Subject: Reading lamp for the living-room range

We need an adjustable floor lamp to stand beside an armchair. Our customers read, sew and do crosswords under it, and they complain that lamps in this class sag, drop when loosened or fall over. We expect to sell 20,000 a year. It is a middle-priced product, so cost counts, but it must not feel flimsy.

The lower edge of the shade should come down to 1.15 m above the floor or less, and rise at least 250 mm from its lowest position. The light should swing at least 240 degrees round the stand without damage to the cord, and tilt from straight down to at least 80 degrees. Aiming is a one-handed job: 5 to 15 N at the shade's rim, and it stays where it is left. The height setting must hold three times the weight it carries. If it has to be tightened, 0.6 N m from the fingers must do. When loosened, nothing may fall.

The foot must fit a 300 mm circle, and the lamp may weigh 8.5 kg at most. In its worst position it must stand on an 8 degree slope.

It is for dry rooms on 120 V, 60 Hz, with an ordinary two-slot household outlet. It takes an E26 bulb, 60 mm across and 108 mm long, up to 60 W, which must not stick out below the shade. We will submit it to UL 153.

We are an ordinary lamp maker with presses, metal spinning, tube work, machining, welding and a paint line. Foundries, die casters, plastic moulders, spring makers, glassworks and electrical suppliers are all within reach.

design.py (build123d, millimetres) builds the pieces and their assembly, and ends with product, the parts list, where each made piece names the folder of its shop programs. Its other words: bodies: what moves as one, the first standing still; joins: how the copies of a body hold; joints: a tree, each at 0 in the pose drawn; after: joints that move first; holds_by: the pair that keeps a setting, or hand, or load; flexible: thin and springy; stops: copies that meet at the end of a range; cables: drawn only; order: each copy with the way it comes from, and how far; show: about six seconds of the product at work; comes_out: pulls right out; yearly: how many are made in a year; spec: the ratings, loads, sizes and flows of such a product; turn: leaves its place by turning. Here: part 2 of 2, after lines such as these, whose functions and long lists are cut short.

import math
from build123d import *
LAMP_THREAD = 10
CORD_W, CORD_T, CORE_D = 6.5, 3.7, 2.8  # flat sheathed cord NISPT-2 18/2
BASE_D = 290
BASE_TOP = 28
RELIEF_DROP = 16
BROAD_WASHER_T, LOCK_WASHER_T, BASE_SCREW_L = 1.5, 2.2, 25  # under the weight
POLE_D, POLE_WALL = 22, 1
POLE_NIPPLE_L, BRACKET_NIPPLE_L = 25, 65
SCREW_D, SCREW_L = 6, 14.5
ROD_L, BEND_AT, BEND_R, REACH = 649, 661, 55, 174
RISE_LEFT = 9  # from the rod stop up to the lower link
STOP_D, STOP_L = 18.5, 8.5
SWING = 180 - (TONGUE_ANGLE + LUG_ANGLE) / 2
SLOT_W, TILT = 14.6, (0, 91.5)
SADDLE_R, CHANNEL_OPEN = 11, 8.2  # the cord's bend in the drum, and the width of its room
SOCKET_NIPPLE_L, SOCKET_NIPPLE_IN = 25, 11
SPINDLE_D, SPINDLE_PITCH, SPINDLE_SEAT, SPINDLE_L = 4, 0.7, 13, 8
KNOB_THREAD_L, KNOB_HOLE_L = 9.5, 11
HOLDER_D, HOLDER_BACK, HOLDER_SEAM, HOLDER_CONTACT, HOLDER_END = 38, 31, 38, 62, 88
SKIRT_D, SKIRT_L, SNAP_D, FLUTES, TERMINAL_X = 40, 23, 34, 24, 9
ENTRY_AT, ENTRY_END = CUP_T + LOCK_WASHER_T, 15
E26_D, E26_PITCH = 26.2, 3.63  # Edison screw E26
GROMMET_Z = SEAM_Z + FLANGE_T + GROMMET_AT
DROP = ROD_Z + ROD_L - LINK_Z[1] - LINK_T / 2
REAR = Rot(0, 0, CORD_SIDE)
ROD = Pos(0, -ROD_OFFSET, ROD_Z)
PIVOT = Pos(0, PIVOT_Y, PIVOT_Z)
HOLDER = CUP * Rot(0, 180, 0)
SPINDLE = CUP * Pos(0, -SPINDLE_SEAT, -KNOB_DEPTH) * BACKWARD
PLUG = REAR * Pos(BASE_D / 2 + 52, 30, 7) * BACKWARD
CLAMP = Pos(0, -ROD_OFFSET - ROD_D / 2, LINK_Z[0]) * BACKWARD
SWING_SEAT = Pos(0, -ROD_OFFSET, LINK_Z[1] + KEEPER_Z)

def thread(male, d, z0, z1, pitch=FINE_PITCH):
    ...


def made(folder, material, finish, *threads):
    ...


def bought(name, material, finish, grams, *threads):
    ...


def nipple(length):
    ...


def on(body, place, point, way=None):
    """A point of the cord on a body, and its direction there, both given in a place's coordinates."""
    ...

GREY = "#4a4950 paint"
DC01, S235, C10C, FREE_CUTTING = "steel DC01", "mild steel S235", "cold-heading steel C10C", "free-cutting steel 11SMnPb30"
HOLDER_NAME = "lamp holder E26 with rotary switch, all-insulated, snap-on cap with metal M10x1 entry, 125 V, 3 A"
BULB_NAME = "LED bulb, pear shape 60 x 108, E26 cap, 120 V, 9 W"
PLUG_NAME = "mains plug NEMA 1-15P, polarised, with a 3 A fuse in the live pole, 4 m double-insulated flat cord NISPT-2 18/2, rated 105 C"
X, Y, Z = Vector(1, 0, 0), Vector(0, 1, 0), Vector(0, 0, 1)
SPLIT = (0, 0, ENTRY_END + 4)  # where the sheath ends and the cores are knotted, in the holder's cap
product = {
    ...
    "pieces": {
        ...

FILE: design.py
        "Socket cup": made("socket_cup", DC01, GREY),
        "Shade": made("shade", DC01, GREY) | {"inside": "white paint"},
        "Switch knob": made("switch_knob", "PA6", "#55545b plastic", thread(False, SPINDLE_D, 0, KNOB_THREAD_L, SPINDLE_PITCH)),

        "Base screw": bought("hollow hexagon screw M10x1 x 25, 14 across flats, bore 7.5 with trumpet mouth", "zinc steel", "zinc steel", 9, thread(True, LAMP_THREAD, BASE_SCREW_L, 0)),
        "Pole nipple": nipple(POLE_NIPPLE_L),
        "Bracket nipple": nipple(BRACKET_NIPPLE_L),
        "Socket nipple": nipple(SOCKET_NIPPLE_L),
        "Broad washer": bought("large or penny washer M10, 40 x 1.5, zinc steel", "mild steel", "zinc steel", 13.8),
        "Lock washer": bought("spring lock washer M10, DIN 127 B, 10.2 x 18.1 x 2.2", "zinc steel", "zinc steel", 2.6),
        "Set screw": {"bought": "ISO4026 M4x5", "finish": "blackened steel"},
        "Keeper screw": {"bought": "ISO7045 M3x6", "finish": "blackened steel"},
        "Keeper washer": bought("large or penny washer ISO7093 M3, 9 x 0.8, zinc steel", "mild steel", "zinc steel", 0.35),
        "Drag pad": bought("polyurethane round cord 4.8, 90 Shore A, 5 long", "polyurethane rubber", "black rubber", 0.1),
        "Lock pin": bought("round-head grooved pin ISO 8746, 2.5 x 3", "steel", "blackened steel", 0.3),
        "Friction washer": bought("plastic washer 5/16 inch, 8.4 x 19 x 1, nylon", "pa66", "black plastic", 0.3),
        "Disc spring": bought("disc spring 16 x 8.2 x 0.62, 1.07 high when free, made to order, drawn as pressed by 450 N", "spring steel 51CrV4", "phosphated, dark grey", 0.7),
        "Lamp holder": bought(HOLDER_NAME, "pbt, glass-filled", "black plastic", 32, thread(True, SKIRT_D, HOLDER_END, HOLDER_END - SKIRT_L, 2.5)),
        "Holder cap": bought(HOLDER_NAME, "pbt, glass-filled", "black plastic", 11),
        "Holder entry": bought(HOLDER_NAME, "brass", "brass", 11, thread(False, LAMP_THREAD, ENTRY_AT, ENTRY_END)),
        "Holder contacts": bought(HOLDER_NAME, "brass", "brass", 9, thread(False, E26_D, HOLDER_CONTACT + 20, HOLDER_CONTACT + 2.5, E26_PITCH)),
        "Switch spindle": bought(HOLDER_NAME, "pa66", "black plastic", 1, thread(True, SPINDLE_D, SPINDLE_L, 0, SPINDLE_PITCH)),
        "Shade ring": bought("shade ring for E26 and E27 holders, 57 x 9, M40x2.5", "pbt, glass-filled", "black plastic", 9, thread(False, SKIRT_D, 0, 9, 2.5)),
        "Bulb cap": bought(BULB_NAME, "brass, nickel-plated", "nickel", 6, thread(True, E26_D, 6, 23, E26_PITCH)),
        "Bulb globe": bought(BULB_NAME, "pc", "opal white", 32),
        "Grommet": bought("rubber grommet with bore 7, for a hole of 10 in a 1 mm wall, drawn bent to the tube", "rubber", "black rubber", 0.7),
        "Strain relief": bought("strain relief bushing, hole 11.1 x 10, flat cord 6.2 x 3.8", "pa6", "black plastic", 1.4),
        "Plug": bought(PLUG_NAME, "pvc", "black", 8),
        "Plug blades": bought(PLUG_NAME, "brass", "brass", 3.5),
    },
    "bodies": {
        "stand": ["Weight-1"],
        "thumb screw": ["Thumb screw-1"],
        "swing ring": ["Swing ring-1"],
        "rod": ["Rod-1", "Stop ring-1", "Arm-1", "Rod stop-1", "Cord bushing-1", "Lock pin-1", "Pivot drum-1", "Friction washer-1", "Friction washer-2", "Keyed washer-1", "Disc spring-1", "Disc spring-2", "Cap nut-1"],
        "head": ["Tilt housing-1", "Socket cup-1", "Socket nipple-1", "Lock washer-2", "Holder cap-1", "Holder entry-1", "Lamp holder-1", "Holder contacts-1", "Shade-1", "Shade ring-1", "Bulb cap-1", "Bulb globe-1"],
        "knob": ["Switch spindle-1", "Switch knob-1"],
    },
    "joins": [
        ["Felt pad-1", "Weight-1", "glue"],
        ["Foot plug-1", "Lower tube-1", "press"],
        *[[f"Tube insert-{n}", f"{tube} tube-1", "press"] for n, tube in enumerate(("Lower", "Middle", "Middle", "Upper", "Upper"), 1)],
        *[["Stop ring-1", tube, "solder"] for tube in ("Rod-1", "Arm-1")],  # silver-brazed by torch before painting, in a jig that sets the arm over the keyway
        ["Pivot drum-1", "Arm-1", "glue"],  # retaining compound
        *[["Lock pin-1", copy, "press"] for copy in ("Arm-1", "Pivot drum-1")],  # it stops short of the cord
        # Thread locker
        *[[male, female, "glue"] for male, female in (("Pole nipple-1", "Tube insert-1"), ("Bracket nipple-1", "Tube insert-4"), ("Bracket nipple-2", "Tube insert-5"), ("Socket nipple-1", "Tilt housing-1"), ("Rod stop-1", "Rod-1"), ("Pivot drum-1", "Cap nut-1"))],
        ["Lamp holder-1", "Holder cap-1", "snap"],
        ["Cord bushing-1", "Rod stop-1", "snap"],
        ["Grommet-1", "Middle tube-1", "snap"],
        ["Strain relief-1", "Base cover-1", "snap"],
    ],
    "joints": [
        {"name": "lock", "type": "screw", "on": "stand", "moves": "thumb screw", "at": CLAMP.position, "axis": -Y, "pitch": 1, "range": [0, 360 * SCREW_L], "comes_out": True},
        {"name": "swing", "type": "hinge", "on": "stand", "moves": "swing ring", "at": SWING_SEAT.position, "axis": Z, "range": [-SWING, SWING], "after": {"lock": 360}, "holds_by": ["Thumb screw-1", "Rod-1"]},
        {"name": "lift", "type": "slide", "on": "swing ring", "moves": "rod", "at": SWING_SEAT.position, "axis": Z, "range": [-DROP, RISE_LEFT], "after": {"lock": 360}, "holds_by": ["Thumb screw-1", "Rod-1"]},
        {"name": "tilt", "type": "hinge", "on": "rod", "moves": "head", "at": PIVOT.position, "axis": X, "range": TILT, "holds_by": ["Friction washer-2", "Tilt housing-1"]},
        {"name": "switch", "type": "hinge", "on": "head", "moves": "knob", "at": SPINDLE.position, "axis": Y, "holds_by": ["Switch spindle-1", "Lamp holder-1"]},
    ],
    "stops": [
        {"joint": "lock", "at": 0, "between": ["Thumb screw-1", "Rod-1"]},
        *[{"joint": "swing", "at": end, "between": ["Swing ring-1", "Upper link-1"]} for end in (-SWING, SWING)],
        {"joint": "lift", "at": RISE_LEFT, "between": ["Rod stop-1", "Lower link-1"]},
        {"joint": "lift", "at": -DROP, "between": ["Stop ring-1", "Upper link-1"]},
        *[{"joint": "tilt", "at": end, "between": ["Tilt housing-1", "Pivot drum-1"]} for end in TILT],
    ],
    # The cord runs unbroken and sheathed from the plug into the holder's cap, so no metal needs an earth
    "cables": [
        {"d": CORD_T, "finish": "black rubber", "through": [
            on("stand", PLUG, (0, 0, 35), Z),
            on("stand", REAR, (BASE_D / 2 + 50, -60, 2), -Y),
            on("stand", REAR, (BASE_D / 2 + 32, -78, 2), -X),
            on("stand", REAR, (BASE_D / 2 + 16, -58, 2), Y),
            on("stand", REAR, (BASE_D / 2 + 26, -16, 8), Y),
            on("stand", REAR, (BASE_D / 2 + 8, 0, BASE_TOP - RELIEF_DROP), -X),
            on("stand", REAR, (BASE_D / 2 - 12, 0, BASE_TOP - RELIEF_DROP), -X),
            on("stand", REAR, (10, 0, 7), -X),
            on("stand", REAR, (0, 0, 17), Z),
            on("stand", REAR, (0, 0, GROMMET_Z - 12), Z),
            on("stand", REAR, (POLE_D / 2, 0, GROMMET_Z), X),
            on("stand", REAR, (30, 0, GROMMET_Z - 40), -Z),
            on("stand", REAR, (45, 0, GROMMET_Z - 70), X),
            on("stand", REAR, (60, 0, GROMMET_Z - 40), Z),
            on("rod", ROD, (-17, 38, -48), (0.3, -1, 1.2)),
            on("rod", ROD, (0, 0, -STOP_L - 2), Z),
            on("rod", ROD, (0, 0, BEND_AT), Z),
            on("rod", ROD, (0, BEND_R, BEND_AT + BEND_R), Y),
            on("rod", PIVOT, (0, -SADDLE_R - 4, 0), Y),
            on("head", PIVOT, (0, 0, -SADDLE_R - 4), -Z),
            on("head", HOLDER, SPLIT, Z),
        ]},
        # Live goes to the switch, neutral to the screw shell
        *[{"d": CORE_D, "finish": colour, "through": [on("head", HOLDER, SPLIT, Z), on("head", HOLDER, (x, 0, HOLDER_BACK - 3), Z)]} for x, colour in ((-TERMINAL_X, "black plastic"), (TERMINAL_X, "white plastic"))],
    ],
    "order": [
        {"group": "foot", "steps": [{"put": ["Foot plug-1"]}, {"put": ["Base collar-1"], "from": Z, "travel": 60}]},
        {"group": "lower pole", "steps": [
            {"put": ["Lower tube-1"]},
            {"put": ["@foot"], "from": -Z, "travel": 30},
            *[{"put": [copy], "from": Z, "travel": 25} for copy in ("Tube insert-1", "Pole nipple-1")],
        ]},
        {"group": "pole", "steps": [
            {"put": ["Middle tube-1"]},
            {"put": ["Tube insert-2"], "from": -Z, "travel": 25},
            {"put": ["Tube insert-3"], "from": Z, "travel": 25},
            # The cord is strung first, while all lies loose: through the cover's rim, base screw, washers, weight, cover and
            # lower pole, and hooked out of the middle tube's bare side hole. Lower pole and base screw then turn about it.
            {"put": ["@lower pole"], "from": -Z, "travel": 20},
        ]},
        {"put": ["Weight-1"]},
        {"put": ["Base cover-1"], "from": Z, "travel": 30},
        {"put": ["@pole"], "from": Z, "travel": 50},
        *[{"put": [copy], "from": -Z, "travel": 30} for copy in ("Broad washer-1", "Lock washer-1", "Base screw-1")],
        {"put": ["Plug-1", "Plug blades-1"], "from": Z, "travel": 20},
        {"put": ["Strain relief-1", "Grommet-1"], "from": (REAR * Pos(X)).position, "travel": 15},

        {"put": ["Felt pad-1"], "from": -Z, "travel": 10},
        {"group": "bent rod", "steps": [
            {"put": ["Rod-1"]},
            *[{"put": [copy], "from": Z, "travel": 20} for copy in ("Stop ring-1", "Arm-1")],
            *[{"put": [copy], "from": -Z, "travel": ROD_L} for copy in ("Upper link-1", "Swing ring-1")],
            *[{"put": [copy], "from": -Z, "travel": 15} for copy in ("Keeper washer-1", "Keeper screw-1")],
        ]},

        {"group": "top section", "steps": [
            {"put": ["Upper tube-1"]},
            *[{"put": [copy], "from": -Z, "travel": 65} for copy in ("Tube insert-4", "Bracket nipple-1", "Sleeve-2", "Lower link-1")],
            *[{"put": [copy], "from": Z, "travel": 65} for copy in ("Tube insert-5", "Bracket nipple-2", "Sleeve-3")],
            *[{"put": [copy], "from": -Y, "travel": 45} for copy in ("Drag spring-1", "Drag pad-1")],
            # A pin through the thumb screw's hole holds the pad back while the rod enters
            {"put": ["@bent rod"], "from": Z, "travel": 60},
            # Both links lie with their flanks on a flat jig, and are locked in line before either stack is tightened
            {"put": ["Set screw-1", "Set screw-2"], "from": Y, "travel": 10},
            *[{"put": [copy], "from": Z, "travel": 35} for copy in ("Sleeve-4", "Finial-1")],
            *[{"put": [copy], "from": -Z, "travel": 35} for copy in ("Sleeve-1", "Rod stop-1", "Cord bushing-1")],
            {"put": ["Thumb screw-1"], "from": -Y, "travel": 20},
        ]},
        {"put": ["@top section"], "from": Z, "travel": 20},
        {"group": "tilt joint", "steps": [
            {"put": ["Pivot drum-1"]},
            {"put": ["Friction washer-1"], "from": X, "travel": 40},
            {"put": ["Tilt housing-1"], "from": X, "travel": 45, "turn": {"at": PIVOT.position, "axis": X, "angle": 90}},
            *[{"put": [copy], "from": X, "travel": 40} for copy in ("Friction washer-2", "Keyed washer-1", "Disc spring-1", "Disc spring-2", "Cap nut-1")],
            *[{"put": [copy], "from": -Z, "travel": 80} for copy in ("Socket nipple-1", "Socket cup-1", "Lock washer-2")],
            {"put": ["Holder cap-1", "Holder entry-1"], "from": -Z, "travel": 80},
        ]},
        # The cord goes up the open rod, and straight through the loose joint with its head tilted level
        {"put": ["@tilt joint"], "from": Y, "travel": 25},
        {"put": ["Lock pin-1"], "from": Z, "travel": 10},
        # The holder is wired outside the cup; the cord is drawn back as it is pushed home, with its spindle behind the knob's hole
        {"put": ["Lamp holder-1", "Holder contacts-1", "Switch spindle-1"], "from": -Z, "travel": 70},
        {"put": ["Switch knob-1"], "from": -Y, "travel": 15},
        {"put": ["Shade-1"], "from": -Z, "travel": 30},
        {"put": ["Shade ring-1"], "from": -Z, "travel": 130},
        {"put": ["Bulb cap-1", "Bulb globe-1"], "from": -Z, "travel": 140},
    ],
    "show": [
        {"move": {"switch": 90}, "seconds": 0.5},
        {"light": True, "seconds": 0.4},
        {"move": {"lock": 360}, "seconds": 0.5},
        {"move": {"lift": -200}, "seconds": 1.3},
        {"move": {"swing": -45}, "seconds": 1},
        {"move": {"lock": 0}, "seconds": 0.5},
        {"move": {"tilt": 55}, "seconds": 1.2},
        {"move": {"tilt": 25}, "seconds": 0.8},
    ],
    "spec": {"size": [BASE_D, None, 1570], "grams": 8100, "volts": 120, "watts": 9},
}
